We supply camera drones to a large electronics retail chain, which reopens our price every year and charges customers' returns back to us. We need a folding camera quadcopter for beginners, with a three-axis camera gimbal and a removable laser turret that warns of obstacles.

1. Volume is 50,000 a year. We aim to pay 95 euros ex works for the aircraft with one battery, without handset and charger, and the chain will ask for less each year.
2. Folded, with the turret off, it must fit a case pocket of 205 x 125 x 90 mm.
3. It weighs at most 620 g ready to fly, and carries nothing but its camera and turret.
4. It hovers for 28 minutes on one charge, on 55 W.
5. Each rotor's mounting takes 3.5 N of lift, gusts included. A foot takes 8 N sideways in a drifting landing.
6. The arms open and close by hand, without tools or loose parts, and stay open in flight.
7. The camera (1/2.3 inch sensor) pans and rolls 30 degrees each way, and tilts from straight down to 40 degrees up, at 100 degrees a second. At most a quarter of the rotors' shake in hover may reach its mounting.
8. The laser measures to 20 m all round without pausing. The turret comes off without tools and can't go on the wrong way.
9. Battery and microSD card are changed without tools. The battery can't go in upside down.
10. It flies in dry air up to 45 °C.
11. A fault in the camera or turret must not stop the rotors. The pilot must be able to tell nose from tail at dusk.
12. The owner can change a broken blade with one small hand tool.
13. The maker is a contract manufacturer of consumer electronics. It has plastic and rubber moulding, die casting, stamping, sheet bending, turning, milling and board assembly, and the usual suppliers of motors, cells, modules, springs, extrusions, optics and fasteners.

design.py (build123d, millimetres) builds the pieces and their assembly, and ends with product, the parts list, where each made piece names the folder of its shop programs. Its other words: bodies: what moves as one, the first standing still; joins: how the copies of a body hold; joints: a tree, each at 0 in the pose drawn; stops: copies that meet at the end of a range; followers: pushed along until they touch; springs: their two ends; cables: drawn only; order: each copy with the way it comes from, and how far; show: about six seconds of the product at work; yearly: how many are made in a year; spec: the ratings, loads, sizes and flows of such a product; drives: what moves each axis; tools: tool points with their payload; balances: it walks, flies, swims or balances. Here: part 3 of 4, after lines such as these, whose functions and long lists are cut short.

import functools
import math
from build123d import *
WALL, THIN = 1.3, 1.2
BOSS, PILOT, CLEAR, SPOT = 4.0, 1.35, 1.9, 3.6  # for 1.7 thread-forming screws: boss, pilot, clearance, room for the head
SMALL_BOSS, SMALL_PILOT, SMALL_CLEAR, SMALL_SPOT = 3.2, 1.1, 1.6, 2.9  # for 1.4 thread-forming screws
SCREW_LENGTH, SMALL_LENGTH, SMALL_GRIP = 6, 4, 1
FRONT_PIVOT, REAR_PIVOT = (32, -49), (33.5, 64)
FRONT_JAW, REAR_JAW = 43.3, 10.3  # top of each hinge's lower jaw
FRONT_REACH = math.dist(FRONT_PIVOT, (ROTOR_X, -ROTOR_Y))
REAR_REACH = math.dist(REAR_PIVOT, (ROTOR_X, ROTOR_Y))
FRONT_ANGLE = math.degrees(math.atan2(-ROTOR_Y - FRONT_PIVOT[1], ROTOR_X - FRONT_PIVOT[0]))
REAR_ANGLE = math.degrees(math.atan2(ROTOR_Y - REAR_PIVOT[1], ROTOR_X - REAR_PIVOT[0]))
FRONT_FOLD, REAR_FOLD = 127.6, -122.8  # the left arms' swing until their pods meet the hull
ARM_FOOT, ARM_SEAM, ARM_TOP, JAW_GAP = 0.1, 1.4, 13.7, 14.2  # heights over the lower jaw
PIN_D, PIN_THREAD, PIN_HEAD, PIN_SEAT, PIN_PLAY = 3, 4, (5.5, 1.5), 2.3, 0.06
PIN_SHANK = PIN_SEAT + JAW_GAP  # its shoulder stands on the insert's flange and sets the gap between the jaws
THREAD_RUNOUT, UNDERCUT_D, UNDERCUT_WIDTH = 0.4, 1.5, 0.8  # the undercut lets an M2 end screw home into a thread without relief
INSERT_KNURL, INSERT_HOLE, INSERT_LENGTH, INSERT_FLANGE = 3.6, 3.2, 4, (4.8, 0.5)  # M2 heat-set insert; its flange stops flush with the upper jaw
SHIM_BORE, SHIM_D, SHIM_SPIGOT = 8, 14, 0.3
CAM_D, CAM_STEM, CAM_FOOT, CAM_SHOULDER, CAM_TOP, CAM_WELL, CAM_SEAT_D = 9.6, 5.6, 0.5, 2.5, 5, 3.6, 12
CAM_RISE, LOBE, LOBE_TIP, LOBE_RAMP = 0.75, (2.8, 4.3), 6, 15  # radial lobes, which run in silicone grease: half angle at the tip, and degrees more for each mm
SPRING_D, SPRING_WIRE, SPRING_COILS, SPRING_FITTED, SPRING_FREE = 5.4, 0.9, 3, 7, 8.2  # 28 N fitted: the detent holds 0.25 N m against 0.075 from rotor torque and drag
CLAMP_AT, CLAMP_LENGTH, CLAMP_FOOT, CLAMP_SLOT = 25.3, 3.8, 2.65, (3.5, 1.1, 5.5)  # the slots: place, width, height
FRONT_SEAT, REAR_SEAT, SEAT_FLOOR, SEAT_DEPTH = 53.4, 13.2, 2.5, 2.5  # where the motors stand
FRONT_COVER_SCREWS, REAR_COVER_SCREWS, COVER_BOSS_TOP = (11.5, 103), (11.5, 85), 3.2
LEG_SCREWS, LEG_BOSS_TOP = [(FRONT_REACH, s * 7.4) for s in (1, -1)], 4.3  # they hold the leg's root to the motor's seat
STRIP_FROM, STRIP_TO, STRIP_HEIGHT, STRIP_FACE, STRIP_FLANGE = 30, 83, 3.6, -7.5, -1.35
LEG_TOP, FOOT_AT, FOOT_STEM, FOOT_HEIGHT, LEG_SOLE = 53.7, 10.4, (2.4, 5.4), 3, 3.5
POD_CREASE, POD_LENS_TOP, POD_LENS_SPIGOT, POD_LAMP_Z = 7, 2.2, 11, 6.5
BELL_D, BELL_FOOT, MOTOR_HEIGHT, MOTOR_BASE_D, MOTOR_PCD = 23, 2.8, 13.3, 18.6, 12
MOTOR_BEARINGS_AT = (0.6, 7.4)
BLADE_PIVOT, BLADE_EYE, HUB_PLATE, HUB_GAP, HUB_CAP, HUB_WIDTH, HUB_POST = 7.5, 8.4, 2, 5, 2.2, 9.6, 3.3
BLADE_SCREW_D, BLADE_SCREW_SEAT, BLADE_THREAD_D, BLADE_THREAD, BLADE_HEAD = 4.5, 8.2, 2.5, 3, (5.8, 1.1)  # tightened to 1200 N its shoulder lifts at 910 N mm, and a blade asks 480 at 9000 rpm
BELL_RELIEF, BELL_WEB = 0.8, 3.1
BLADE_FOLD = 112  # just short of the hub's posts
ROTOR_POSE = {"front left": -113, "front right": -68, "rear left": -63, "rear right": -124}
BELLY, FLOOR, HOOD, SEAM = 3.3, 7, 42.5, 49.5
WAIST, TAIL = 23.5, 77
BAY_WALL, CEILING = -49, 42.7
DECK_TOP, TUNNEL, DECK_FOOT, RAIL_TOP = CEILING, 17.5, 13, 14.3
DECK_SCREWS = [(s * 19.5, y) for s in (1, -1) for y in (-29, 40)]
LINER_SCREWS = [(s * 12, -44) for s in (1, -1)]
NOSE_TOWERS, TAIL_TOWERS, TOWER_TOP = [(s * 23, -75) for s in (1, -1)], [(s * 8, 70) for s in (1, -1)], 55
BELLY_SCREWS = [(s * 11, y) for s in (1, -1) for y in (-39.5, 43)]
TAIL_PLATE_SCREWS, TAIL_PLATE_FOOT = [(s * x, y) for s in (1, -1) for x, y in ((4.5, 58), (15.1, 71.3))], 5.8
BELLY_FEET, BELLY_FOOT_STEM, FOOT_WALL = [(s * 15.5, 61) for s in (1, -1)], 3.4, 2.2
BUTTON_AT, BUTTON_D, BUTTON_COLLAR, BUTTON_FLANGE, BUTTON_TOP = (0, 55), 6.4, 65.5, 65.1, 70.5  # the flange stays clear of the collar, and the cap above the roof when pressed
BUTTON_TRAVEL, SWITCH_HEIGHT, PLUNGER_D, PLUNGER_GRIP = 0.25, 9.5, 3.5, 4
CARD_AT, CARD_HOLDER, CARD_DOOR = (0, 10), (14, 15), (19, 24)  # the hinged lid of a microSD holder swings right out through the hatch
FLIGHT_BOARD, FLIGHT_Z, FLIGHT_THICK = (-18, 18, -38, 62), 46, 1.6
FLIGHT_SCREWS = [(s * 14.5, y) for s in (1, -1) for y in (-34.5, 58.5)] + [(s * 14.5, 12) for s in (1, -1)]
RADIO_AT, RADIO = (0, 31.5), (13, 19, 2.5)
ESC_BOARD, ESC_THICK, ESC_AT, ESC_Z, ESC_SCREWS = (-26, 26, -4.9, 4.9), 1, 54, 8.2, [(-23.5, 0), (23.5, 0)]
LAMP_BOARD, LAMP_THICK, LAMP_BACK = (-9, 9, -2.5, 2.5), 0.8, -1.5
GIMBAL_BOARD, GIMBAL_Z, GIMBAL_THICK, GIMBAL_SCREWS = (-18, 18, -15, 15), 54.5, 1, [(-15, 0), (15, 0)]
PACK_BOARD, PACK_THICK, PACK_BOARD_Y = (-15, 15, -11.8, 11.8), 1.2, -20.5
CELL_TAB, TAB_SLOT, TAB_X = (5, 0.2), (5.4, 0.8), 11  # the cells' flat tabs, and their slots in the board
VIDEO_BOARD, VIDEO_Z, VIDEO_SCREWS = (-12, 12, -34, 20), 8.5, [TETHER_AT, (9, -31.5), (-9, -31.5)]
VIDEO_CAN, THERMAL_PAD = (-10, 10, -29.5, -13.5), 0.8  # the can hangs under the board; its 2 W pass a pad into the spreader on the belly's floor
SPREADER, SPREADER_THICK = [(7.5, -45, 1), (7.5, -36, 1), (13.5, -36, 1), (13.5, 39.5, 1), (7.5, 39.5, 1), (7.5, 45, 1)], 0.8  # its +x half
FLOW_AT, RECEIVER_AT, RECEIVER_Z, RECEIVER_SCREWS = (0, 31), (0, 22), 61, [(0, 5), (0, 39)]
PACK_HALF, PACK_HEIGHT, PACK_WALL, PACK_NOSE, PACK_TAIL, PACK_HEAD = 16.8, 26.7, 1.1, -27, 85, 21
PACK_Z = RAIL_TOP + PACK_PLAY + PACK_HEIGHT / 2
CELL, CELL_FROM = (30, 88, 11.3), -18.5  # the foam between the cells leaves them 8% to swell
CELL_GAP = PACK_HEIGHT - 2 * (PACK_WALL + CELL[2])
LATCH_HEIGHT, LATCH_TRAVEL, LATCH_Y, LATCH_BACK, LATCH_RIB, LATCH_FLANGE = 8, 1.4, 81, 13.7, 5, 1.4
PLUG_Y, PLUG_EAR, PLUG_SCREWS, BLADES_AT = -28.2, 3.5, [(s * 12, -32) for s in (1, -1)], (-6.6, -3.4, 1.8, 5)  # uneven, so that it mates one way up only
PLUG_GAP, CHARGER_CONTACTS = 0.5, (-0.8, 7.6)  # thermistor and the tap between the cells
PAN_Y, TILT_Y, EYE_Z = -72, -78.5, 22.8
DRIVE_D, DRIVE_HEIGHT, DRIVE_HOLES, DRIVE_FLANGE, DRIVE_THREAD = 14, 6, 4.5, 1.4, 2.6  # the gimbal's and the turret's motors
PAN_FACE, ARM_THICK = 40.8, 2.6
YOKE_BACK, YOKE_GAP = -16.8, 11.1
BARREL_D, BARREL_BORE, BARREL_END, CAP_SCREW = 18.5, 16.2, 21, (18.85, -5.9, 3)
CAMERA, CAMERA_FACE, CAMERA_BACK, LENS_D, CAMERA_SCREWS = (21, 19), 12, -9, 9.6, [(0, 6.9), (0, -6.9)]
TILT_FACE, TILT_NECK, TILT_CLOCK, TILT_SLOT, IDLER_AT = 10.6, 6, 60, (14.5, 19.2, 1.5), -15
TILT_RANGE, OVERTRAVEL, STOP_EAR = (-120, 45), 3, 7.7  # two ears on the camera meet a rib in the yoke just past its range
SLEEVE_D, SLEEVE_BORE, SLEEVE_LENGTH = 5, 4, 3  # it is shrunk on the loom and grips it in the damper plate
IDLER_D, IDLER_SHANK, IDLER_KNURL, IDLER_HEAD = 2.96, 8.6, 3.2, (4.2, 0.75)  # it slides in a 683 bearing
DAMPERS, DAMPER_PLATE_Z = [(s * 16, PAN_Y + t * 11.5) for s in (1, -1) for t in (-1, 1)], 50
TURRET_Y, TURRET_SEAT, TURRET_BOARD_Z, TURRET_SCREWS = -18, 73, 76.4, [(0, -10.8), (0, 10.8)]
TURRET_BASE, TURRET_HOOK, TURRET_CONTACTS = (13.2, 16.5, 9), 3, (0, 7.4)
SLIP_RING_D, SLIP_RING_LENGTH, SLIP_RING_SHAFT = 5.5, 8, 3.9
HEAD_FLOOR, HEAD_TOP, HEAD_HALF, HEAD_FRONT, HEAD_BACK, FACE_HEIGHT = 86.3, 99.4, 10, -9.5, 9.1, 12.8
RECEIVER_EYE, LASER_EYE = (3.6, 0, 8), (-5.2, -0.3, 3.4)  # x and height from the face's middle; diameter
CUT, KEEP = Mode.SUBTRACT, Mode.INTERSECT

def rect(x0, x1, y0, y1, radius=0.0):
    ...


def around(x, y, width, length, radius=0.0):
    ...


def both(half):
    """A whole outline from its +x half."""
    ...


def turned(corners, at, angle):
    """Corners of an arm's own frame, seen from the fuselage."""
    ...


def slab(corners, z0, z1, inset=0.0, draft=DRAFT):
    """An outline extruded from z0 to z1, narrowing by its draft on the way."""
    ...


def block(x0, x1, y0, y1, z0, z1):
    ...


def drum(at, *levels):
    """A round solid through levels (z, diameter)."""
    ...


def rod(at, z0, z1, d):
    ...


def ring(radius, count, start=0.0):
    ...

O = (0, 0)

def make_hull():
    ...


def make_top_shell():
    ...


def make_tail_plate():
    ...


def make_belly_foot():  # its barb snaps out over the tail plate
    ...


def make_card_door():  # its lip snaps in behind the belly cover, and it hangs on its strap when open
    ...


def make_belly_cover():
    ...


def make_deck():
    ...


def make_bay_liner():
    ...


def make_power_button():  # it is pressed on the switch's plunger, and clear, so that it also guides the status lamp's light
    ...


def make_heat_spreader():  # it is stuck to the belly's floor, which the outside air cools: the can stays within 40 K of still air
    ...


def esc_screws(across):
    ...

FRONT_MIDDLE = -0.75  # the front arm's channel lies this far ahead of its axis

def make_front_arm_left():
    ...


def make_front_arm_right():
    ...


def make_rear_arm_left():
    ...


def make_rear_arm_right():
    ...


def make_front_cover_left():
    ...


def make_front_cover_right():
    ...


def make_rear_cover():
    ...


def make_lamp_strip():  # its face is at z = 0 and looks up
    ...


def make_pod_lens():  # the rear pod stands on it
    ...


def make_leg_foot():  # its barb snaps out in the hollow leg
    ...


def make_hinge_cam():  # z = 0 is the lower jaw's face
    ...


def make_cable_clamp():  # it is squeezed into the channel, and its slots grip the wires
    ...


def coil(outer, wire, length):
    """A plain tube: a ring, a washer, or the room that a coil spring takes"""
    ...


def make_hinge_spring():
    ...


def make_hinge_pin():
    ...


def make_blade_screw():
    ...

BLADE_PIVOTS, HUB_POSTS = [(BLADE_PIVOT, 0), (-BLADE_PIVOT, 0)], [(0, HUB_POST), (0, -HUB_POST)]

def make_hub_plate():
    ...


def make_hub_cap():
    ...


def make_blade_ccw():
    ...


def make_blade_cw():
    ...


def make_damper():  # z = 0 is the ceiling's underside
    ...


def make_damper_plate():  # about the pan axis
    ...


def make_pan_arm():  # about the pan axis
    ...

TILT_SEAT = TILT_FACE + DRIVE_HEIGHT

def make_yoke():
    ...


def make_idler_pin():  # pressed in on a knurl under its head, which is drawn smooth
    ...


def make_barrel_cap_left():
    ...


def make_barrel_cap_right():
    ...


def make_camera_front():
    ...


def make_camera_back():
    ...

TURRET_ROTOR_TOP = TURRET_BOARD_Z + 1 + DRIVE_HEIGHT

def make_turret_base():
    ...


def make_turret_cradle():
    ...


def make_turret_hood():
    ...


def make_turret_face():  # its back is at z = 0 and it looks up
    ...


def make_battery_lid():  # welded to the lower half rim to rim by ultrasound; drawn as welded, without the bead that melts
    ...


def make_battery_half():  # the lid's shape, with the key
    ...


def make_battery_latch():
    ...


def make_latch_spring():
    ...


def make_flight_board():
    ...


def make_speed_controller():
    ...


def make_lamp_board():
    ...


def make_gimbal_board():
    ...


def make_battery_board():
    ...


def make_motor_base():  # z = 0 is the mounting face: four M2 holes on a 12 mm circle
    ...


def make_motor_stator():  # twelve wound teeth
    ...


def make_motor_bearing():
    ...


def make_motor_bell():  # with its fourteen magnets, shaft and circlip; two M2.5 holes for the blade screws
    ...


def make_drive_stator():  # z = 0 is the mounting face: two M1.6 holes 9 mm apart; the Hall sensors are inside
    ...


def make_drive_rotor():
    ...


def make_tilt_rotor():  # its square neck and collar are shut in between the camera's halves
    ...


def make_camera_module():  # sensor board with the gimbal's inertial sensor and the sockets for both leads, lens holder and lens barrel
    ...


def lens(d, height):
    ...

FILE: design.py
def make_ranger():  # in the frame of the turret's face
    with BuildPart() as ranger:
        add(block(-8.3, 8.3, -4.6, 4.6, -13, 0))
        add([rod((x, y), 0, 0.6, d) for x, y, d in (RECEIVER_EYE, LASER_EYE)])
    return ranger.part


def make_turret_board():  # motor driver and Hall index
    with BuildPart() as board:
        add(slab(around(0, 0, 18.6, 26, 7), 0, 1, draft=0))
        add(block(-2, 2, -8, -4, -0.9, 0))
        add([rod(O, -1, 2, SLIP_RING_SHAFT + 0.4), *(rod(at, -1, 2, 1.8) for at in ring(DRIVE_HOLES, 2)), *(rod(at, -1, 2, SMALL_CLEAR) for at in TURRET_SCREWS)], mode=CUT)
    return board.part


def make_slip_ring_case():  # z = 0 is the end that is soldered under the turret board
    with BuildPart() as case:
        add(rod(O, -SLIP_RING_LENGTH, 0, SLIP_RING_D))
        add(drum(O, (1 - SLIP_RING_LENGTH, SLIP_RING_SHAFT + 0.5), (-0.8, SLIP_RING_SHAFT + 0.5), (-0.8, SLIP_RING_SHAFT + 0.04), (0, SLIP_RING_SHAFT + 0.04)), mode=CUT)
    return case.part


def make_slip_ring_rotor():  # its spigot is bonded in the motor's hollow shaft
    with BuildPart() as rotor:
        add(drum(O, (1.05 - SLIP_RING_LENGTH, SLIP_RING_SHAFT + 0.4), (-0.85, SLIP_RING_SHAFT + 0.4), (-0.85, SLIP_RING_SHAFT), (4, SLIP_RING_SHAFT)))
    return rotor.part


def make_turret_contacts():  # z = 0 is the seat's underside
    with BuildPart() as contacts:
        add([block(-5.5, 5.5, -2, 2, -1.2, 0), block(-4.5, 4.5, -1.3, 1.3, 0, 3)])
        add([rod((x, 0), 3, TURRET_BOARD_Z - TURRET_SEAT + WALL, 0.9) for x in (-3, -1, 1, 3)])
    return contacts.part


def make_receiver():  # satellite receiver and compass under a 25 mm patch
    with BuildPart() as receiver:
        add(slab(around(0, 0, 27, 40, 4), 0, 1, draft=0))
        add([slab(around(0, 0, 25, 25, 2), 1, 5, draft=0), block(-8, 8, -8, 8, -2.2, 0), block(9, 13, -4, 4, -2.9, 0)])
        add([rod((x, y - RECEIVER_AT[1]), -1, 2, CLEAR) for x, y in RECEIVER_SCREWS], mode=CUT)
    return receiver.part


CAN_FACE = BELLY + THIN + SPREADER_THICK + THERMAL_PAD


def make_video_board():  # encoder and Wi-Fi radio under a can, and beside it a hinged card holder, both beneath
    with BuildPart() as board:
        add(slab(rect(*VIDEO_BOARD, 1), 0, 1, draft=0))
        add([block(*VIDEO_CAN, CAN_FACE - VIDEO_Z, 0), slab(around(*CARD_AT, *CARD_HOLDER), -1.8, 0, draft=0)])
        add([rod(at, -1, 2, SMALL_CLEAR) for at in VIDEO_SCREWS], mode=CUT)
    return board.part


def make_thermal_pad():
    with BuildPart() as pad:
        add(block(*VIDEO_CAN, CAN_FACE - THERMAL_PAD, CAN_FACE))
    return pad.part


def make_control_radio():  # with a socket for its antenna's lead
    width, length, height = RADIO
    with BuildPart() as radio:
        add([slab(around(0, 0, width, length), 0, 0.8, draft=0), slab(around(0, 1.5, width - 2, length - 6), 0.8, height, draft=0), rod((-3.5, 2 - length / 2), 0.8, 2, 2)])
    return radio.part


def make_flow_camera():
    with BuildPart() as camera:
        add([block(-4, 4, -4, 4, 0, 4.5), block(-6, 6, -5, 5, 4.5, 5.3), rod(O, -0.6, 0, 4.4)])
    return camera.part


def make_antenna():
    with BuildPart() as antenna:
        Box(0.6, 4.5, 26, align=(Align.MIN, Align.CENTER, Align.MIN))
    return antenna.part


def make_cell():
    with BuildPart() as cell:
        Box(*CELL, align=(Align.CENTER, Align.MIN, Align.MIN))
        fillet(cell.edges().filter_by(Axis.Y), 1.5)
        with Locations(*((s * TAB_X, 0, CELL[2] / 2) for s in (1, -1))):
            Box(CELL_TAB[0], CELL_FROM - PACK_BOARD_Y + PACK_THICK + 0.8, CELL_TAB[1], align=(Align.CENTER, Align.MAX, Align.CENTER))
    return cell.part


def make_cell_foam():
    with BuildPart() as foam:
        add(block(-10, 10, CELL_FROM + 14, CELL_FROM + CELL[1] - 14, -CELL_GAP / 2, CELL_GAP / 2))
    return foam.part


def make_battery_socket():
    with BuildPart() as socket:
        add(block(-9, 9, PLUG_Y + PLUG_GAP, PACK_BOARD_Y - PACK_THICK, -3.5, 3.5))
        slot = [(0.8, PLUG_Y + PLUG_GAP - 0.1), (0.45, PLUG_Y + PLUG_GAP + 0.9), (0.45, PLUG_Y + 5.8)]  # with a flared mouth
        add([slab(turned(both(slot), (x, 0), 0), -2.7, 2.7, draft=0) for x in BLADES_AT + CHARGER_CONTACTS], mode=CUT)
    return socket.part


def make_battery_plug():
    with BuildPart() as plug:
        add([block(-9, 9, PLUG_Y - 7.6, PLUG_Y, -3.5, PLUG_EAR), block(-14.5, 14.5, PLUG_Y - 6.4, PLUG_Y - 1.2, PLUG_EAR - WALL, PLUG_EAR)])
        blade = [(0.4, PLUG_Y), (0.4, PLUG_Y + 4.2), (0.1, PLUG_Y + 5)]  # pointed
        add([slab(turned(both(blade), (x, 0), 0), -2.2, 2.2, draft=0) for x in BLADES_AT])
        add([rod(at, 0, 5, CLEAR) for at in PLUG_SCREWS], mode=CUT)
    return plug.part


def make_switch_body():  # 6 x 6 x 9.5 tactile switch
    with BuildPart() as body:
        add([block(-3, 3, -3, 3, 0, 3.5), *(block(-4.5, 4.5, y - 0.35, y + 0.35, 0, 0.3) for y in (-2.25, 2.25))])
        add(rod(O, 2.7 - BUTTON_TRAVEL, 4, 3.7), mode=CUT)
    return body.part


def make_switch_plunger():
    with BuildPart() as plunger:
        add(drum(O, (2.7, PLUNGER_D), (SWITCH_HEIGHT - 0.15, PLUNGER_D), (SWITCH_HEIGHT, PLUNGER_D - 0.3)))
    return plunger.part


def pan_screw(d, length, head, height, pointed):
    """A cross-recessed pan head screw."""
    tip = [(-length + 0.8 * d, d), (-length, 0.3)] if pointed else [(-length + 0.12 * d, d), (-length, 0.76 * d)]
    with BuildPart() as screw:
        add(drum(O, (height, head * 0.65), (height * 0.5, head), (0, head), (0, d), *tip))
        with Locations((0, 0, height)):
            Box(head * 0.5, d * 0.22, height, mode=CUT)
            Box(d * 0.22, head * 0.5, height, mode=CUT)
    return screw.part


def make_shell_screw():
    return pan_screw(1.7, SCREW_LENGTH, 3.2, 1.4, True)


def make_small_screw():
    return pan_screw(1.4, SMALL_LENGTH, 2.7, 1.15, True)


def make_motor_screw():
    return pan_screw(2, 5, 4, 1.6, False)


def make_drive_screw():
    return pan_screw(1.6, 3, 3.2, 1.3, False)


def make_ribbon_sleeve():
    return coil(SLEEVE_D, (SLEEVE_D - SLEEVE_BORE) / 2, SLEEVE_LENGTH)


def make_hinge_shim():
    return coil(SHIM_D, (SHIM_D - SHIM_BORE) / 2, JAW_GAP - ARM_TOP)


def make_hinge_insert():  # drawn to the root of its knurl, whose crests melt into the hole's wall
    flange, root = INSERT_FLANGE, INSERT_HOLE + 0.02
    with BuildPart() as insert:
        add(drum(O, (0, flange[0]), (-flange[1], flange[0]), (-flange[1], root), (-INSERT_LENGTH, root)))
        add(rod(O, -INSERT_LENGTH, 0, 2), mode=CUT)
    return insert.part


def make_idler_inner_ring():
    return coil(4.3, 0.65, 3)


def make_idler_outer_ring():
    return coil(7, 1.3, 3)


def make_camera_lens():
    return lens(7.5, 1.6)


def make_receiver_lens():
    return lens(RECEIVER_EYE[2] - 0.1, 1.8)


def make_laser_lens():
    return lens(LASER_EYE[2] - 0.1, 1.2)


# ---------------------------------------------------------------- where every copy stands

UP, DOWN = Location(), Rotation(180, 0, 0)
EYE = Location(Plane((0, TILT_Y, EYE_Z), x_dir=(1, 0, 0), z_dir=(0, -1, 0)))  # the frame of yoke and camera
SIDEWAYS = Location(Plane.YZ)
PAN, TURRET, PACK = Location((0, PAN_Y, 0)), Location((0, TURRET_Y, 0)), Location((0, 0, PACK_Z))
TURRET_FACE = Location(Plane((0, TURRET_Y + HEAD_FRONT, HEAD_TOP - FACE_HEIGHT / 2), x_dir=(1, 0, 0), z_dir=(0, -1, 0)))
ANTENNA_AT, ANTENNA_LEAN = 9.07, 0.97  # it is stuck to the inner wall of the leg
SIDES = {"left": 1, "right": -1}
ARMS = {f"{end} {side}": dict(end=end, side=side, s=s, jaw=jaw, reach=reach, seat=seat, screws=screws, fold=s * fold, across=s * across, pivot=(s * pivot[0], pivot[1]),
                              angle=angle if s > 0 else 180 - angle, frame=Location((s * pivot[0], pivot[1], 0), (0, 0, angle if s > 0 else 180 - angle)))
        for end, pivot, angle, jaw, reach, seat, screws, fold, across in (("front", FRONT_PIVOT, FRONT_ANGLE, FRONT_JAW, FRONT_REACH, FRONT_SEAT, FRONT_COVER_SCREWS, FRONT_FOLD, FRONT_MIDDLE),
                                                                          ("rear", REAR_PIVOT, REAR_ANGLE, REAR_JAW, REAR_REACH, REAR_SEAT, REAR_COVER_SCREWS, REAR_FOLD, 0))
        for side, s in SIDES.items()}
PLACES, BODIES, TAGGED = {}, {"frame": []}, {}


def put(piece, body, place=UP, tag=None):
    """Notes one more copy of a piece: its place, the body that carries it, and a tag to call it by."""
    PLACES.setdefault(piece, []).append(place)
    name = f"{piece}-{len(PLACES[piece])}"
    BODIES.setdefault(body, []).append(name)
    TAGGED.setdefault((piece, tag), []).append(name)


def copies(piece, tag=None):
    return TAGGED[piece, tag]


def one(piece, tag=None):
    return TAGGED[piece, tag][0]


def at_height(at, z, turn=0.0):
    return Location((*at, z), (0, 0, turn))


def screws(piece, body, tag, places, z, way=UP, frame=UP):
    for at in places:
        put(piece, body, frame * at_height(at, z) * way, tag)

def put_fuselage():
    for piece in ("Hull", "Top shell", "Tail plate", "Belly cover", "Card door", "Deck", "Bay liner"):
        put(piece, "frame")
    for at in BELLY_FEET:
        put("Belly foot", "frame", at_height(at, 0))
    for tag, places, z in (("deck", DECK_SCREWS, DECK_FOOT - WALL), ("belly", BELLY_SCREWS, FLOOR - WALL), ("tail plate", TAIL_PLATE_SCREWS, TAIL_PLATE_FOOT),
                           ("top shell", NOSE_TOWERS + TAIL_TOWERS, TOWER_TOP - WALL), ("plug", PLUG_SCREWS, PACK_Z + PLUG_EAR - WALL), ("receiver", RECEIVER_SCREWS, RECEIVER_Z)):
        screws("Shell screw", "frame", tag, places, z, DOWN)
    screws("Shell screw", "frame", "liner", LINER_SCREWS, CEILING + WALL)
    screws("Shell screw", "frame", "flight board", FLIGHT_SCREWS, FLIGHT_Z + FLIGHT_THICK)
    screws("Small screw", "frame", "video board", VIDEO_SCREWS, VIDEO_Z + 1)
    for piece, at, z in (("Flight board", O, FLIGHT_Z), ("Video board", O, VIDEO_Z), ("Heat spreader", O, BELLY + THIN), ("Thermal pad", O, 0), ("Control radio", RADIO_AT, FLIGHT_Z + FLIGHT_THICK),
                         ("Flow camera", FLOW_AT, BELLY + THIN), ("Battery plug", O, PACK_Z),
                         ("Satellite receiver", RECEIVER_AT, RECEIVER_Z), ("Switch body", BUTTON_AT, FLIGHT_Z + FLIGHT_THICK), ("Turret contacts", (0, TURRET_Y + TURRET_CONTACTS[1]), TURRET_SEAT - WALL)):
        put(piece, "frame", at_height(at, z))
    put("Switch plunger", "button", at_height(BUTTON_AT, FLIGHT_Z + FLIGHT_THICK))
    put("Power button", "button", at_height(BUTTON_AT, 0))


def put_arm(name, end, side, s, jaw, reach, seat, frame, across, pivot, angle, **arm):
    body, rotor, motor = f"{name} arm", f"{name} rotor", frame * at_height((reach, 0), seat)
    put(f"{end.title()} arm {side}", body, frame, name)
    put(cover_of(name), body, frame, name)
    screws("Shell screw", body, name, [(x, 0) for x in arm["screws"]], jaw + COVER_BOSS_TOP - WALL, DOWN, frame)
    put("Speed controller", body, frame * at_height((ESC_AT, across), jaw + ESC_Z), name)
    screws("Small screw", body, name, esc_screws(across), jaw + ESC_Z, DOWN, frame)
    if end == "front":
        facing = lambda y, z: frame * Location(Plane(((STRIP_FROM + STRIP_TO) / 2, s * y, z), x_dir=(s, 0, 0), z_dir=(0, -s, 0)))
        put("Lamp strip", body, facing(STRIP_FACE, jaw + ARM_SEAM), name)
        put("Lamp board", body, facing(LAMP_BACK, jaw + ARM_SEAM + LAMP_BOARD[3]), name)
        screws("Shell screw", body, name, LEG_SCREWS, jaw + LEG_BOSS_TOP - WALL, DOWN, frame)
        put("Leg foot", body, frame * at_height((reach + FOOT_AT, 0), 0), name)
        put("Antenna", body, frame * at_height((reach + ANTENNA_AT, 0), 9) * Rotation(0, -ANTENNA_LEAN, 0), name)
    else:
        put("Pod lens", body, frame * at_height((reach, 0), 0), name)
        put("Rear lamp board", body, frame * at_height((reach, 0), POD_LAMP_Z + LAMP_THICK, 90) * DOWN, name)
    put("Cable clamp", body, frame * at_height((CLAMP_AT, across), jaw + CLAMP_FOOT), name)
    # the hinge
    put("Hinge cam", f"{name} cam", frame * at_height(O, jaw), name)
    put("Hinge spring", body, frame * at_height(O, jaw + CAM_TOP), name)
    put("Hinge shim", body, at_height(pivot, jaw + ARM_TOP), name)
    put("Hinge pin", "frame", at_height(pivot, jaw - PIN_SEAT) * DOWN, name)
    put("Hinge insert", "frame", at_height(pivot, jaw + JAW_GAP) * DOWN, name)
    # the motor and its propeller
    put("Motor base", body, motor, name)
    put("Motor stator", body, motor, name)
    for z in MOTOR_BEARINGS_AT:
        put("Motor bearing", body, motor * at_height(O, z), name)
    screws("Motor screw", body, name, ring(MOTOR_PCD / 2, 4, 45), -SEAT_FLOOR, DOWN, motor)
    bell = motor * at_height(O, 0, ROTOR_POSE[name] - angle)
    hub = bell * at_height(O, MOTOR_HEIGHT)
    put("Motor bell", rotor, bell, name)
    put("Hub plate", rotor, hub, name)
    put("Hub cap", rotor, hub, name)
    screws("Blade screw", rotor, name, BLADE_PIVOTS, BLADE_SCREW_SEAT, UP, hub)
    for k, at in enumerate(BLADE_PIVOTS):
        put(blade_of(name), f"{name} blade {k + 1}", hub * at_height(at, 0, 180 * k), name)


def cover_of(name):
    return "Rear cover" if name.startswith("rear") else f"Front cover {name.split()[1]}"


def blade_of(name):
    return "Blade CCW" if name in ("front right", "rear left") else "Blade CW"


def put_drive(tag, fixed, moving, place, rotor="Drive rotor", stator="Drive stator", flange=DRIVE_FLANGE):
    """A small direct-drive motor that stands on z = 0 of place, with its screws."""
    put(stator, fixed, place, tag)
    put(rotor, moving, place, tag)
    screws("Drive screw", fixed, f"{tag} stator", ring(DRIVE_HOLES, 2), -flange, DOWN, place)
    if rotor == "Drive rotor":
        screws("Drive screw", moving, f"{tag} rotor", ring(DRIVE_HOLES, 2), DRIVE_HEIGHT + DRIVE_FLANGE, UP, place * at_height(O, 0, ROTOR_CLOCK.get(tag, 0)))
        PLACES[rotor][-1] = place * at_height(O, 0, ROTOR_CLOCK.get(tag, 0))


ROTOR_CLOCK = {"roll": 90}


def put_gimbal():
    for at in DAMPERS:
        put("Damper", "frame", at_height(at, CEILING))
    put("Damper plate", "frame", PAN)
    put("Ribbon sleeve", "frame", PAN * at_height(O, PAN_FACE + DRIVE_HEIGHT))
    put("Gimbal board", "frame", PAN * at_height(O, GIMBAL_Z))
    screws("Small screw", "frame", "gimbal board", GIMBAL_SCREWS, GIMBAL_Z + GIMBAL_THICK, UP, PAN)
    put_drive("pan", "frame", "pan", PAN * at_height(O, PAN_FACE + DRIVE_HEIGHT) * DOWN)
    put("Pan arm", "pan", PAN)
    put_drive("roll", "pan", "roll", EYE * at_height(O, YOKE_BACK - DRIVE_HEIGHT))
    for piece in ("Yoke", "Barrel cap left", "Barrel cap right"):
        put(piece, "roll", EYE)
    screws("Small screw", "roll", "caps", [(s * CAP_SCREW[0], CAP_SCREW[1]) for s in (1, -1)], CAP_SCREW[2] + SMALL_GRIP, UP, EYE)
    tilt = EYE * SIDEWAYS * at_height(O, TILT_SEAT)
    put_drive("tilt", "roll", "tilt", tilt * at_height(O, 0, 90 - TILT_CLOCK) * DOWN, "Tilt rotor", "Tilt stator")
    PLACES["Tilt rotor"][-1] = tilt * DOWN
    put("Idler pin", "roll", EYE * SIDEWAYS * at_height(O, IDLER_HEAD[1] - BARREL_END) * DOWN)
    put("Idler inner ring", "roll", EYE * SIDEWAYS * at_height(O, IDLER_AT))
    put("Idler outer ring", "tilt", EYE * SIDEWAYS * at_height(O, IDLER_AT))
    for piece in ("Camera front", "Camera back", "Camera module"):
        put(piece, "tilt", EYE)
    put("Camera lens", "tilt", EYE * at_height(O, CAMERA_FACE - 1.8))
    screws("Small screw", "tilt", "camera", CAMERA_SCREWS, -SMALL_GRIP, DOWN, EYE)


def put_turret():
    put("Turret base", "frame", TURRET)
    put("Turret board", "frame", TURRET * at_height(O, TURRET_BOARD_Z))
    screws("Small screw", "frame", "turret board", TURRET_SCREWS, TURRET_BOARD_Z, DOWN, TURRET)
    put_drive("turret", "frame", "turret", TURRET * at_height(O, TURRET_BOARD_Z + 1), flange=1)
    put("Slip ring case", "frame", TURRET * at_height(O, TURRET_BOARD_Z))
    put("Slip ring rotor", "turret", TURRET * at_height(O, TURRET_BOARD_Z))
    put("Turret cradle", "turret", TURRET)
    put("Turret hood", "turret", TURRET)
    put("Turret face", "turret", TURRET_FACE)
    put("Laser ranger", "turret", TURRET_FACE)
    put("Receiver lens", "turret", TURRET_FACE * at_height(RECEIVER_EYE[:2], 0.6))
    put("Laser lens", "turret", TURRET_FACE * at_height(LASER_EYE[:2], 0.6))


def put_battery():
    for turn in (0, 180):
        half = PACK * Rotation(0, turn, 0)
        put("Battery lid" if turn else "Battery half", "battery", half)
        put("Cell", "battery", half * at_height((0, CELL_FROM), PACK_WALL - PACK_HEIGHT / 2))
        put("Battery latch", "right latch" if turn else "left latch", half)
        put("Latch spring", "battery", half * SIDEWAYS * at_height((LATCH_Y, 0), LATCH_RIB))
    put("Battery board", "battery", Location(Plane((0, PACK_BOARD_Y, PACK_Z), x_dir=(1, 0, 0), z_dir=(0, -1, 0))))
    put("Battery socket", "battery", PACK)
    put("Cell foam", "battery", PACK)


put_fuselage()
for arm_name, arm_sizes in ARMS.items():
    put_arm(arm_name, **arm_sizes)
put_gimbal()
put_turret()
put_battery()


def each(piece, shape):
    return [place * shape for place in PLACES[piece]]


if __name__ == "__main__":
    assembly = Compound(children=[
        *each("Hull", make_hull()),  # Hull
        *each("Top shell", make_top_shell()),  # Top shell
        *each("Tail plate", make_tail_plate()),  # Tail plate
        *each("Belly cover", make_belly_cover()),  # Belly cover
        *each("Card door", make_card_door()),  # Card door
        *each("Belly foot", make_belly_foot()),  # Belly foot
        *each("Deck", make_deck()),  # Deck
        *each("Bay liner", make_bay_liner()),  # Bay liner
        *each("Power button", make_power_button()),  # Power button
        *each("Heat spreader", make_heat_spreader()),  # Heat spreader
        *each("Front arm left", make_front_arm_left()),  # Front arm left
        *each("Front arm right", make_front_arm_right()),  # Front arm right
        *each("Front cover left", make_front_cover_left()),  # Front cover left
        *each("Front cover right", make_front_cover_right()),  # Front cover right
        *each("Rear arm left", make_rear_arm_left()),  # Rear arm left
        *each("Rear arm right", make_rear_arm_right()),  # Rear arm right
        *each("Rear cover", make_rear_cover()),  # Rear cover
        *each("Lamp strip", make_lamp_strip()),  # Lamp strip
        *each("Pod lens", make_pod_lens()),  # Pod lens
        *each("Leg foot", make_leg_foot()),  # Leg foot
        *each("Cable clamp", make_cable_clamp()),  # Cable clamp
        *each("Hinge cam", make_hinge_cam()),  # Hinge cam
        *each("Hinge spring", make_hinge_spring()),  # Hinge spring
        *each("Hinge pin", make_hinge_pin()),  # Hinge pin
        *each("Hinge shim", make_hinge_shim()),  # Hinge shim
        *each("Hinge insert", make_hinge_insert()),  # Hinge insert
        *each("Motor base", make_motor_base()),  # Motor base
        *each("Motor stator", make_motor_stator()),  # Motor stator
        *each("Motor bearing", make_motor_bearing()),  # Motor bearing
        *each("Motor bell", make_motor_bell()),  # Motor bell
        *each("Hub plate", make_hub_plate()),  # Hub plate
        *each("Hub cap", make_hub_cap()),  # Hub cap
        *each("Blade CCW", make_blade_ccw()),  # Blade CCW
        *each("Blade CW", make_blade_cw()),  # Blade CW
        *each("Blade screw", make_blade_screw()),  # Blade screw
        *each("Damper", make_damper()),  # Damper
        *each("Damper plate", make_damper_plate()),  # Damper plate
        *each("Ribbon sleeve", make_ribbon_sleeve()),  # Ribbon sleeve
        *each("Pan arm", make_pan_arm()),  # Pan arm
        *each("Yoke", make_yoke()),  # Yoke
        *each("Barrel cap left", make_barrel_cap_left()),  # Barrel cap left
        *each("Barrel cap right", make_barrel_cap_right()),  # Barrel cap right
        *each("Drive stator", make_drive_stator()),  # Drive stator
        *each("Drive rotor", make_drive_rotor()),  # Drive rotor
        *each("Tilt stator", make_drive_stator()),  # Tilt stator
        *each("Tilt rotor", make_tilt_rotor()),  # Tilt rotor
        *each("Idler pin", make_idler_pin()),  # Idler pin
        *each("Idler inner ring", make_idler_inner_ring()),  # Idler inner ring
        *each("Idler outer ring", make_idler_outer_ring()),  # Idler outer ring
        *each("Camera front", make_camera_front()),  # Camera front
        *each("Camera back", make_camera_back()),  # Camera back
        *each("Camera module", make_camera_module()),  # Camera module
        *each("Camera lens", make_camera_lens()),  # Camera lens
        *each("Turret base", make_turret_base()),  # Turret base
        *each("Turret board", make_turret_board()),  # Turret board
        *each("Turret contacts", make_turret_contacts()),  # Turret contacts
        *each("Slip ring case", make_slip_ring_case()),  # Slip ring case
        *each("Slip ring rotor", make_slip_ring_rotor()),  # Slip ring rotor
        *each("Turret cradle", make_turret_cradle()),  # Turret cradle
        *each("Turret hood", make_turret_hood()),  # Turret hood
        *each("Turret face", make_turret_face()),  # Turret face
        *each("Laser ranger", make_ranger()),  # Laser ranger
        *each("Receiver lens", make_receiver_lens()),  # Receiver lens
        *each("Laser lens", make_laser_lens()),  # Laser lens
        *each("Battery half", make_battery_half()),  # Battery half
        *each("Battery lid", make_battery_lid()),  # Battery lid
        *each("Battery latch", make_battery_latch()),  # Battery latch
        *each("Latch spring", make_latch_spring()),  # Latch spring
        *each("Cell", make_cell()),  # Cell
        *each("Cell foam", make_cell_foam()),  # Cell foam
        *each("Battery board", make_battery_board()),  # Battery board
        *each("Battery socket", make_battery_socket()),  # Battery socket
        *each("Battery plug", make_battery_plug()),  # Battery plug
        *each("Flight board", make_flight_board()),  # Flight board
        *each("Speed controller", make_speed_controller()),  # Speed controller
        *each("Lamp board", make_lamp_board()),  # Lamp board
        *each("Rear lamp board", make_lamp_board()),  # Rear lamp board
        *each("Gimbal board", make_gimbal_board()),  # Gimbal board
        *each("Video board", make_video_board()),  # Video board
        *each("Flow camera", make_flow_camera()),  # Flow camera
        *each("Thermal pad", make_thermal_pad()),  # Thermal pad
        *each("Control radio", make_control_radio()),  # Control radio
        *each("Satellite receiver", make_receiver()),  # Satellite receiver
        *each("Antenna", make_antenna()),  # Antenna
        *each("Switch body", make_switch_body()),  # Switch body
        *each("Switch plunger", make_switch_plunger()),  # Switch plunger
        *each("Shell screw", make_shell_screw()),  # Shell screw
        *each("Small screw", make_small_screw()),  # Small screw
        *each("Motor screw", make_motor_screw()),  # Motor screw
        *each("Drive screw", make_drive_screw()),  # Drive screw
    ])

GREY, BLACK, DARK = "#b9bac3 plastic", "#121214 plastic", "#3a3a3d plastic"
MOTOR = "brushless outrunner motor 1806, 1500 KV, 7.6 V, 30 W continuous, 6 A peak, shaft 2"
DRIVE = "brushless gimbal motor 14 x 6, hollow shaft 4, Hall sensors, 7.6 V 1 W"
TILT_DRIVE = "brushless gimbal motor 14 x 6 with square hub, hollow shaft 4, Hall sensors, 7.6 V 1 W"
SWITCH = "tactile switch 6 x 6 x 9.5, surface mount, 3.5 N"
SLIP_RING = "capsule slip ring 5.5 x 8 for board mounting, 4 ways, 1 A, gold contacts"


def made(name, material, finish, **more):
    return {name: {"folder": name.lower().replace(" ", "_"), "material": material, "finish": finish, **more}}


def bought(name, what, material, finish, grams, **more):
    return {name: {"bought": what, "material": material, "finish": finish, "grams": grams, **more}}


def tapped(d, pitch, places, z0, z1):
    return [{"male": False, "d": d, "pitch": pitch, "from": [*at, z0], "to": [*at, z1]} for at in places]


def screw_end(shank, thread, undercut=0.0, d=2, pitch=0.4):
    return [{"male": True, "d": d, "pitch": pitch, "from": [0, 0, -shank - undercut], "to": [0, 0, -shank - thread]}]


PIECES = {}
for entry in (
    *(made(name, "PC-ABS", GREY) for name in ("Hull", "Top shell", "Tail plate", "Battery half", "Battery lid", *(f"{what} {side}" for what in ("Front arm", "Rear arm") for side in SIDES))),
    *(made(name, "PA6-GF30", GREY) for name in ("Rear cover", *(f"Front cover {side}" for side in SIDES))),
    *(made(name, "ABS", BLACK) for name in ("Deck", "Bay liner", "Camera front", "Camera back", "Barrel cap left", "Barrel cap right", "Turret hood", "Turret face")),
    *(made(name, "ABS", DARK) for name in ("Belly cover", "Turret base")), made("Turret cradle", "ABS", "#66676a plastic"),
    *(made(name, "PA6-GF30", BLACK) for name in ("Damper plate", "Pan arm", "Yoke", "Hub plate", "Hub cap", "Blade CCW", "Blade CW")),
    made("Lamp strip", "PC", "#141d16 plastic"), made("Pod lens", "PC", "#a4a5ab plastic"), made("Power button", "PC", "clear"),
    made("Hinge cam", "acetal (POM) with PTFE", "white plastic"), made("Battery latch", "acetal (POM)", DARK),
    made("Leg foot", "rubber EPDM", "grey rubber"), made("Belly foot", "rubber EPDM", "black rubber"), made("Damper", "silicone", "black rubber"),
    made("Cable clamp", "rubber EPDM", "black rubber"), made("Card door", "rubber EPDM", "black rubber"), made("Idler pin", "cold-heading steel C10C", "blackened steel"),
    made("Hinge spring", "spring steel", "steel"), made("Latch spring", "spring steel", "steel"), made("Heat spreader", "aluminium 5052-H32", "aluminium"),
    made("Hinge pin", "cold-heading steel C10C", "blackened steel", threads=screw_end(PIN_SHANK, PIN_THREAD, UNDERCUT_WIDTH)),
    made("Blade screw", "bolt steel 23MnB4", "blackened steel", threads=screw_end(BLADE_SCREW_SEAT, BLADE_THREAD, d=BLADE_THREAD_D, pitch=0.45)),
    *(made(name, "FR4", "green plastic") for name in ("Flight board", "Speed controller", "Lamp board", "Rear lamp board", "Gimbal board", "Battery board")),
    bought("Motor base", MOTOR, "aluminium", "black anodised", 1.7, threads=tapped(2, 0.4, ring(MOTOR_PCD / 2, 4, 45), 0, SEAT_DEPTH)),
    bought("Motor stator", MOTOR, "copper on silicon steel", "copper", 8.3), bought("Motor bearing", MOTOR, "steel", "steel", 0.2),
    bought("Motor bell", MOTOR, "aluminium and steel", "#26262a chrome", 8.6, threads=tapped(BLADE_THREAD_D, 0.45, BLADE_PIVOTS, MOTOR_HEIGHT - BELL_RELIEF, MOTOR_HEIGHT - BELL_WEB)),
    *(bought(name, what, "copper and steel", "black anodised", 2.3, threads=tapped(1.6, 0.35, ring(DRIVE_HOLES, 2), 0, DRIVE_THREAD)) for name, what in (("Drive stator", DRIVE), ("Tilt stator", TILT_DRIVE))),
    bought("Drive rotor", DRIVE, "steel", "black anodised", 2.2, threads=tapped(1.6, 0.35, ring(DRIVE_HOLES, 2), DRIVE_HEIGHT, 4.1)), bought("Tilt rotor", TILT_DRIVE, "steel", "black anodised", 2.4),
    bought("Ribbon sleeve", "heat-shrink sleeve with hot-melt lining, 5 x 4 x 3", "polyolefin", "black rubber", 0.03),
    bought("Camera module", "camera module, 1/2.3 inch CMOS, MIPI CSI-2 with 2 lanes, with inertial sensor, 3.3 V 0.6 W", "FR4 and plastic", BLACK, 3), bought("Camera lens", "coated front lens 7.5", "glass", "#27365a glass", 0.1),
    bought("Laser ranger", "laser range finder module 20 m, class 1, 3.3 V 0.3 W", "plastic", BLACK, 3),
    bought("Receiver lens", "plano-convex lens 8", "glass", "#8d939b glass", 0.15), bought("Laser lens", "plano-convex lens 3.4", "glass", "#8d939b glass", 0.02),
    bought("Turret board", "brushless scan motor driver module with Hall index, 7.6 V", "FR4", "green plastic", 1.2),
    bought("Slip ring case", SLIP_RING, "plastic and brass", BLACK, 0.4), bought("Slip ring rotor", SLIP_RING, "plastic and brass", BLACK, 0.2),
    bought("Control radio", "2.4 GHz control transceiver module with amplifier and U.FL socket, SPI, 3.3 V 0.4 W", "FR4", "green plastic", 1),
    bought("Thermal pad", "self-adhesive acrylic thermal pad 3 W/mK, 20 x 16 x 1", "filled acrylic", "grey rubber", 0.7), bought("Cell foam", "double-sided foam tape 20 x 60 x 2", "polyethylene foam", "black rubber", 0.2),
    bought("Hinge shim", f"self-adhesive nylon thrust washer {SHIM_BORE} x {SHIM_D} x 0.5", "PA6", "white plastic", 0.06),
    bought("Hinge insert", f"flanged heat-set insert M2 x {INSERT_LENGTH}, knurl {INSERT_KNURL}, for a {INSERT_HOLE} hole", "brass", "brass", 0.22, threads=tapped(2, 0.4, [O], 0, -INSERT_LENGTH)),
    bought("Turret contacts", "spring contact connector, 4 poles, 2 A", "plastic and brass", BLACK, 0.3),
    bought("Satellite receiver", "GPS and GLONASS receiver module with compass and 25 mm patch, 5 V 0.2 W", "ceramic and FR4", "#c9b48a plastic", 14),
    bought("Video board", "video encoder and 5 GHz Wi-Fi module with microSD holder, 5 V 2 W", "FR4", "green plastic", 9),
    bought("Flow camera", "optical flow camera module, 3.3 V 0.1 W", "FR4 and plastic", BLACK, 1), bought("Antenna", "printed dipole antenna 2.4 and 5 GHz", "FR4", BLACK, 0.2),
    bought("Cell", "lithium polymer pouch cell 3.8 V, 3400 mAh, 10 C, 11.3 x 30 x 88", "lithium polymer", "aluminium", 68),
    bought("Battery socket", "blade battery socket with flared slots, 4 power and 2 signal poles, 30 A", "PA6 and brass", BLACK, 1.8), bought("Battery plug", "blade battery plug with pointed blades, 4 poles, 30 A", "PA6 and brass", BLACK, 2.2),
    bought("Switch body", SWITCH, "pa6", BLACK, 0.25), bought("Switch plunger", SWITCH, "pom", "grey plastic", 0.03),
    *({name: {"bought": what, "finish": "blackened steel"}} for name, what in (("Shell screw", f"TAPPING 1.7x{SCREW_LENGTH}"), ("Small screw", f"TAPPING 1.4x{SMALL_LENGTH}"), ("Motor screw", "ISO7045 M2x5"), ("Drive screw", "ISO7045 M1.6x3"))),
    *({name: {"bought": what}} for name, what in (("Idler inner ring", "BEARING 683"), ("Idler outer ring", "BEARING 683"))),
):
    PIECES.update(entry)


def point(place, x=0.0, y=0.0, z=0.0):
    return [round(v, 3) for v in (place * Location((x, y, z))).position]


def hinge(name, on, at, axis=(0, 0, 1), moves=None, **more):
    return {"name": name, "type": "hinge", "on": on, "moves": moves or name, "at": list(at), "axis": list(axis), **more}


def slide(name, on, at, axis, travel, **more):
    return {"name": name, "type": "slide", "on": on, "moves": name, "at": list(at), "axis": list(axis), "range": list(travel), **more}


def step(names, way=None, travel=None, **more):
    return {"put": [names] if isinstance(names, str) else list(names), **({"from": list(way), "travel": travel} if way else {}), **more}


def group(name, *steps):
    return {"group": name, "steps": list(steps)}


ABOVE, BELOW, AHEAD, BEHIND, LEFT, RIGHT = (0, 0, 1), (0, 0, -1), (0, -1, 0), (0, 1, 0), (1, 0, 0), (-1, 0, 0)
GIMBAL_TORQUE = {"rated": 0.003, "peak": 0.006}  # at 1 and 4 W; unbalance asks 0.00045 at most
joints = [
    hinge("pan", "frame", (0, PAN_Y, PAN_FACE), range=[-35, 35]),
    hinge("roll", "pan", (0, TILT_Y - YOKE_BACK, EYE_Z), BEHIND, range=[-35, 35]),
    hinge("tilt", "roll", (TILT_FACE, TILT_Y, EYE_Z), RIGHT, range=list(TILT_RANGE)),
    hinge("turret", "frame", (0, TURRET_Y, TURRET_ROTOR_TOP)),  # endless, on its slip ring
    slide("button", "frame", (*BUTTON_AT, BUTTON_COLLAR), BELOW, (0, BUTTON_TRAVEL), holds_by="hand"),  # the switch's own spring returns it
    slide("battery", "frame", (0, TAIL, PACK_Z), BEHIND, (0, 110), comes_out=True, after={f"{side} latch": LATCH_TRAVEL for side in SIDES}, holds_by=["Battery latch-1", "Hull-1"]),  # both latches catch
    *(slide(f"{side} latch", "battery", (s * PACK_HEAD, LATCH_Y, PACK_Z), (-s, 0, 0), (0, LATCH_TRAVEL)) for side, s in SIDES.items()),
]
drives = [{"joint": name, "by": [one(stator, name), one(rotor, name)], **GIMBAL_TORQUE, "speed": speed}
          for name, stator, rotor, speed in (("pan", "Drive stator", "Drive rotor", 120), ("roll", "Drive stator", "Drive rotor", 120), ("tilt", "Tilt stator", "Tilt rotor", 120), ("turret", "Drive stator", "Drive rotor", 360))]
springs = [{"copy": f"Latch spring-{k + 1}", "from": ["battery", [s * LATCH_RIB, LATCH_Y, PACK_Z]], "to": [f"{side} latch", [s * LATCH_BACK, LATCH_Y, PACK_Z]]} for k, (side, s) in enumerate(SIDES.items())]
stops = [{"joint": f"{side} latch", "at": LATCH_TRAVEL, "between": [f"Battery latch-{k + 1}", "Battery half-1"]} for k, side in enumerate(SIDES)]
stops += [{"joint": "tilt", "at": end + way * OVERTRAVEL, "between": ["Camera front-1", "Yoke-1"]} for end, way in zip(TILT_RANGE, (-1, 1))]
joins = [
    *([foot, "Tail plate-1", "snap"] for foot in copies("Belly foot")), ["Card door-1", "Belly cover-1", "snap"], ["Flow camera-1", "Belly cover-1", "glue"], ["Switch body-1", "Flight board-1", "solder"], ["Turret contacts-1", "Top shell-1", "glue"],
    ["Turret base-1", "Top shell-1", "snap"],  # the turret comes off again when its ribbed grips are squeezed
    ["Power button-1", "Switch plunger-1", "press"], ["Control radio-1", "Flight board-1", "solder"], ["Heat spreader-1", "Belly cover-1", "glue"], ["Thermal pad-1", "Heat spreader-1", "glue"], ["Slip ring case-1", "Turret board-1", "solder"],
    ["Slip ring rotor-1", one("Drive rotor", "turret"), "glue"], ["Turret hood-1", "Turret cradle-1", "glue"], ["Turret face-1", "Turret hood-1", "glue"], ["Laser ranger-1", "Turret face-1", "glue"],
    ["Receiver lens-1", "Laser ranger-1", "glue"], ["Laser lens-1", "Laser ranger-1", "glue"], ["Camera module-1", "Camera front-1", "glue"], ["Camera lens-1", "Camera module-1", "glue"],
    ["Idler pin-1", "Yoke-1", "press"], ["Tilt rotor-1", "Camera back-1", "glue"], ["Ribbon sleeve-1", "Damper plate-1", "glue"], ["Battery half-1", "Battery lid-1", "weld"], ["Cell-1", "Battery half-1", "glue"],
    *([cell, other, how] for cell in copies("Cell") for other, how in (("Cell foam-1", "glue"), ("Battery board-1", "solder"))),
    ["Battery socket-1", "Battery board-1", "solder"], *([damper, plate, "snap"] for damper in copies("Damper") for plate in ("Bay liner-1", "Damper plate-1")),
]
followers, arm_groups = [], []
FOLDED_ROTOR = {}  # how each rotor is turned by hand before its arm folds
for name, arm in ARMS.items():
    front, jaw, frame = arm["end"] == "front", arm["jaw"], arm["frame"]
    shell, cover = one(f"{arm['end'].title()} arm {arm['side']}", name), one(cover_of(name), name)
    lower_jaw, upper_jaw = ("Hull-1", "Top shell-1") if front else ("Tail plate-1", "Hull-1")
    FOLDED_ROTOR[name] = {f"{name} rotor": round((arm["angle"] - ROTOR_POSE[name] + 180) % 360 - 180, 1)}
    if not front:
        FOLDED_ROTOR[name][f"{name} blade 1"] = 80 * arm["s"]
    rear = f"rear {arm['side']}"
    joints += [
        hinge(f"{name} arm", "frame", (*arm["pivot"], jaw), range=sorted([0, arm["fold"]]), holds_by=[one("Hinge cam", name), lower_jaw], after=FOLDED_ROTOR[name]),  # nothing locks it: blades and rear arm are only turned out of its way
        slide(f"{name} cam", f"{name} arm", (*arm["pivot"], jaw), ABOVE, (0, CAM_RISE + 0.2)),
        hinge(f"{name} rotor", f"{name} arm", point(frame, arm["reach"], 0, arm["seat"])),
        *(hinge(f"{name} blade {k + 1}", f"{name} rotor", point(PLACES[blade_of(name)][int(blade.rpartition("-")[2]) - 1], z=HUB_PLATE), range=[-BLADE_FOLD, BLADE_FOLD], holds_by="load") for k, blade in enumerate(copies(blade_of(name), name))),  # they swing freely, and spinning pulls them straight
    ]
    drives.append({"joint": f"{name} rotor", "by": [one("Motor stator", name), one("Motor bell", name)], "rated": 0.023, "peak": 0.036, "speed": 54000})  # at 4 and 6 A; the blades ask 0.015 in hover (5900 rpm) and 0.035 at 9000 rpm
    followers.append({"joint": f"{name} cam", "between": [one("Hinge cam", name), lower_jaw], "toward": -1})
    springs.append({"copy": one("Hinge spring", name), "from": [f"{name} cam", [*arm["pivot"], jaw + CAM_TOP]], "to": [f"{name} arm", [*arm["pivot"], jaw + CAM_TOP + SPRING_FITTED]]})
    stops += [{"joint": f"{name} arm", "at": 0, "between": [shell, lower_jaw]}, {"joint": f"{name} arm", "at": arm["fold"], "between": [shell, "Hull-1"]}]
    joins.append([one("Hinge insert", name), upper_jaw, "press"])  # knurled, and melted in by a hot tip
    lamp = one("Lamp board" if front else "Rear lamp board", name)
    joins += [[lamp, cover, "glue"], [one("Cable clamp", name), shell, "press"], [one("Hinge shim", name), shell, "glue"]]
    if front:
        joins += [[one("Leg foot", name), cover, "snap"], [one("Lamp strip", name), cover, "glue"], [one("Antenna", name), cover, "glue"]]
        trim = [step(one("Leg foot", name), BELOW, 8), step(one("Antenna", name), ABOVE, 50), step(one("Lamp strip", name), ABOVE, 10)]
    else:
        joins.append([one("Pod lens", name), cover, "glue"])
        trim = [step(one("Pod lens", name), BELOW, 8)]
    motor = [one(part, name) for part in ("Motor base", "Motor stator", "Motor bell")] + copies("Motor bearing", name)
    arm_groups += [
        group(f"{name} cover", step(cover), *trim, step(lamp, ABOVE, 12)),
        group(f"{name} arm", step(shell), step(motor, ABOVE, 20), step(copies("Motor screw", name), BELOW, 15), step(one("Speed controller", name), BELOW, 15), step(copies("Small screw", name), BELOW, 15), step(one("Cable clamp", name), BELOW, 15),
              step(one("Hinge spring", name), BELOW, 15), step(one("Hinge cam", name), BELOW, 10), step(f"@{name} cover", BELOW, 20), step(copies("Shell screw", name), BELOW, 12), step(one("Hinge shim", name), ABOVE, 5)),
    ]
for side in SIDES:  # a front leg swings past the rear arm, so that one folds first
    rear = f"rear {side}"
    FOLDED_ROTOR[f"front {side}"].update({**FOLDED_ROTOR[rear], f"{rear} arm": ARMS[rear]["fold"]})


def drive_parts(tag):
    return [one("Drive stator", tag), one("Drive rotor", tag)]


def of_arms(piece, end=""):
    return [copy for name in ARMS if name.startswith(end) for copy in copies(piece, name)]


# Hinge pins and blade, motor and drive screws go in with a patch of thread locker; leads are soldered or plugged before their cover closes
# An arm is built on its back, and its cover shuts spring and cam in: it comes to its jaws as a closed unit with one plug.
# The gimbal's leads come with their plugs and are laid from the camera upward; sleeve and board follow them.
order = [
    *arm_groups,
    group("camera front", step("Camera module-1"), step("Camera lens-1", AHEAD, 5), step("Camera front-1", AHEAD, 20)),
    group("camera", step("Camera back-1"), step(["Tilt stator-1", "Tilt rotor-1"], AHEAD, 15), step(["Idler inner ring-1", "Idler outer ring-1"], AHEAD, 15), step("@camera front", AHEAD, 20), step(copies("Small screw", "camera"), BEHIND, 15)),
    group("yoke", step("Yoke-1"), step(drive_parts("roll"), BEHIND, 10), step(copies("Drive screw", "roll rotor"), AHEAD, 10), step("Pan arm-1", BEHIND, 35), step(copies("Drive screw", "roll stator"), BEHIND, 10)),
    group("damper plate", step("Damper plate-1"), step(drive_parts("pan"), BELOW, 10), step(copies("Drive screw", "pan stator"), ABOVE, 10)),
    group("gimbal", step("Bay liner-1"), step(copies("Damper"), ABOVE, 15), step("@damper plate", ABOVE, 20), step("@yoke", BELOW, 40), step(copies("Drive screw", "pan rotor"), BELOW, 30),
          step("@camera", AHEAD, 30), step(copies("Drive screw", "tilt stator"), LEFT, 10), step("Idler pin-1", RIGHT, 14), step(["Barrel cap left-1", "Barrel cap right-1"], AHEAD, 15), step(copies("Small screw", "caps"), AHEAD, 12),
          step("Ribbon sleeve-1", ABOVE, 10), step("Gimbal board-1", ABOVE, 10), step(copies("Small screw", "gimbal board"), ABOVE, 10)),
    group("flight board", step("Flight board-1"), step(["Switch body-1", "Switch plunger-1"], ABOVE, 10), step("Control radio-1", ABOVE, 10), step("Power button-1", ABOVE, 10)),
    group("deck", step("Deck-1"), step("Battery plug-1", BELOW, 25), step(copies("Shell screw", "plug"), BELOW, 25), step("@flight board", ABOVE, 15), step(copies("Shell screw", "flight board"), ABOVE, 12)),
    group("top shell", step("Top shell-1"), step(of_arms("Hinge insert", "front"), BELOW, 10), step("Turret contacts-1", BELOW, 30), step("Satellite receiver-1", BELOW, 25), step(copies("Shell screw", "receiver"), BELOW, 20)),
    group("tail plate", step("Tail plate-1"), step(copies("Belly foot"), BELOW, 8), step(["@rear left arm", "@rear right arm"], ABOVE, 20)),
    group("belly", step("Belly cover-1"), step("Heat spreader-1", ABOVE, 10), step("Thermal pad-1", ABOVE, 10), step("Card door-1", ABOVE, 8), step("Flow camera-1", ABOVE, 10), step("Video board-1", ABOVE, 10),
          step(copies("Small screw", "video board"), ABOVE, 10)),
    group("turret face", step("Laser ranger-1"), step(["Receiver lens-1", "Laser lens-1"], AHEAD, 5), step("Turret face-1", AHEAD, 8)),
    group("turret drive", step("Turret board-1"), step(drive_parts("turret"), ABOVE, 10), step(copies("Drive screw", "turret stator"), BELOW, 8), step(["Slip ring case-1", "Slip ring rotor-1"], BELOW, 10)),

    group("turret", step("Turret base-1"), step("@turret drive", BELOW, 20), step(copies("Small screw", "turret board"), BELOW, 12), step("Turret cradle-1", ABOVE, 10), step(copies("Drive screw", "turret rotor"), ABOVE, 15),
          step("Turret hood-1", ABOVE, 15), step("@turret face", AHEAD, 20)),
    group("battery board", step("Battery board-1"), step("Battery socket-1", AHEAD, 10)),
    group("cells", step("Cell-1"), step("Cell foam-1", ABOVE, 10), step("Cell-2", ABOVE, 15), step("@battery board", AHEAD, 10)),  # the board slides over the four tabs, which are soldered on its open side
    *(group(f"latch {k}", step(f"Battery latch-{k}"), step(f"Latch spring-{k}", way, 12)) for k, way in ((1, RIGHT), (2, LEFT))),
    group("battery", step("Battery half-1"), step("@cells", ABOVE, 30), step(["@latch 1", "@latch 2"], ABOVE, 15), step("Battery lid-1", ABOVE, 20)),
    group("aircraft", step("Hull-1"), step(of_arms("Hinge insert", "rear"), BELOW, 10),
          step("@tail plate", BELOW, 30), step(copies("Shell screw", "tail plate"), BELOW, 12), step(of_arms("Hinge pin", "rear"), BELOW, 28),  # the rear leads are laid up the open hull
          step("@deck", ABOVE, 45), step(copies("Shell screw", "deck"), BELOW, 15), step("@gimbal", ABOVE, 50), step(copies("Shell screw", "liner"), ABOVE, 15),
          step(["@front left arm", "@front right arm"], ABOVE, 20), step("@top shell", ABOVE, 25), step(copies("Shell screw", "top shell"), BELOW, 60), step(of_arms("Hinge pin", "front"), BELOW, 28),
          step("@belly", BELOW, 15), step(copies("Shell screw", "belly"), BELOW, 12), step("@turret", ABOVE, 15),
          step(of_arms("Hub plate"), ABOVE, 10), step([copy for name in ARMS for copy in copies(blade_of(name), name)], ABOVE, 12), step(of_arms("Hub cap"), ABOVE, 8), step(of_arms("Blade screw"), ABOVE, 15)),
    step("@battery"), step("@aircraft", AHEAD, 115, aside={latch: [-s * LATCH_TRAVEL, 0, 0] for latch, s in zip(copies("Battery latch"), SIDES.values())}),
]

# Rails. Battery, 7.6 V (6.4 to 8.7), 28 A peak: cells > battery board (30 A fuse, protector, thermistor) > blade socket and plug > flight board. It is charged outside, through the same socket.
#   The power button turns on the flight board's main switch, which the processor holds on until the next press. There is no stop button: the main switch, or pulling the battery, cuts every drive.
#   7.6 V, 6 A peak through a 6.5 A plug to each speed controller (red and black lead, white for throttle) > three phase leads to its motor, which has no sensor or brake.
#     It also feeds the arm's lamp board, 5 to 10 mA, whose return (blue) the flight board switches: green ahead, red astern.
#   Gimbal, 7.6 V behind its own 3 A fuse: 1.9 A with all three motors at peak on an empty pack, through three 1 A contacts each way to the gimbal board.
#     From there a plugged lead of seven wires to each motor (three phases of 0.45 A peak, two Hall signals, their supply) and one of four to the camera's inertial sensor.
#   Turret, 7.6 V behind its own 1 A fuse: 0.7 A at peak through the roof's contacts to the turret board > its motor, and through the slip ring to the laser ranger. It has a bus of its own, behind resistors and clamps.
#   5 V, 2 A from the flight board's converter behind a third fuse, 3 A: satellite receiver and, behind a 1 A limiter and with resistors in its data lines, the video board, which feeds the flow camera and the left leg's antenna.
#     Ten micro-coaxial wires run straight from the video board to the camera: clock pair, two data pairs, control bus and supply.
#   3.3 V, 0.3 A from its regulator: processor, inertial sensor, barometer, power button, and the control radio with the right leg's antenna.
#   The leads of the receiver, the video board and the flow camera are flat. Those into the top shell and the belly cover have a loop, so that they are plugged in while it lies beside the hull.
cables = []
BOARD_TOP, PLUG_TOP, VIDEO_TOP = FLIGHT_Z + FLIGHT_THICK, 4.3, VIDEO_Z + 1


def cable(d, colour, *runs):
    """A cable through runs of (body, frame, corners); each bend is as wide as the straights beside it allow, up to eight diameters."""
    bodies, corners = zip(*((body, Vector(point(frame, *p))) for body, frame, points in runs for p in points))
    legs = [b - a for a, b in zip(corners, corners[1:])]
    needs = [0, *(math.tan(math.radians(a.get_angle(b)) / 2) for a, b in zip(legs, legs[1:])), 0]
    way = [(bodies[0], corners[0], legs[0])]
    for k in range(1, len(legs)):
        run = needs[k] * min(8 * d, *(legs[n].length / max(needs[n] + needs[n + 1], 1e-6) for n in (k - 1, k)))
        way += [(bodies[k], corners[k] + leg.normalized() * (side * run), leg) for side, leg in ((-1, legs[k - 1]), (1, legs[k]))]
    way.append((bodies[-1], corners[-1], legs[-1]))
    way = [stop for stop, following in zip(way, [*way[1:], None]) if not following or (following[1] - stop[1]).length > 0.1]
    cables.append({"d": d, "finish": f"{colour} rubber", "through": [[body, [round(v, 2) for v in at], [round(v, 3) for v in heading.normalized()]] for body, at, heading in way]})


def beside(corners, offset):
    """The corners of a flat path, moved to its left."""
    lefts = [Vector(a[1] - b[1], b[0] - a[0]).normalized() for a, b in zip(corners, corners[1:])]
    mitres = [(a + b) / (1 + a.dot(b)) for a, b in zip([lefts[0], *lefts], [*lefts, lefts[-1]])]
    return [(c[0] + offset * m.X, c[1] + offset * m.Y) for c, m in zip(corners, mitres)]


ARM_WIRES = {"lamp": (0.6, "blue", 3.3), "antenna": (0.8, "grey", 4.05), "plus": (1.3, "red", 5.15), "minus": (1.3, "black", 6.5), "throttle": (0.8, "white", 7.6)}  # diameter, colour, height over the jaw
ARM_PLUG_WAYS = ("plus", "minus", "throttle", "lamp")
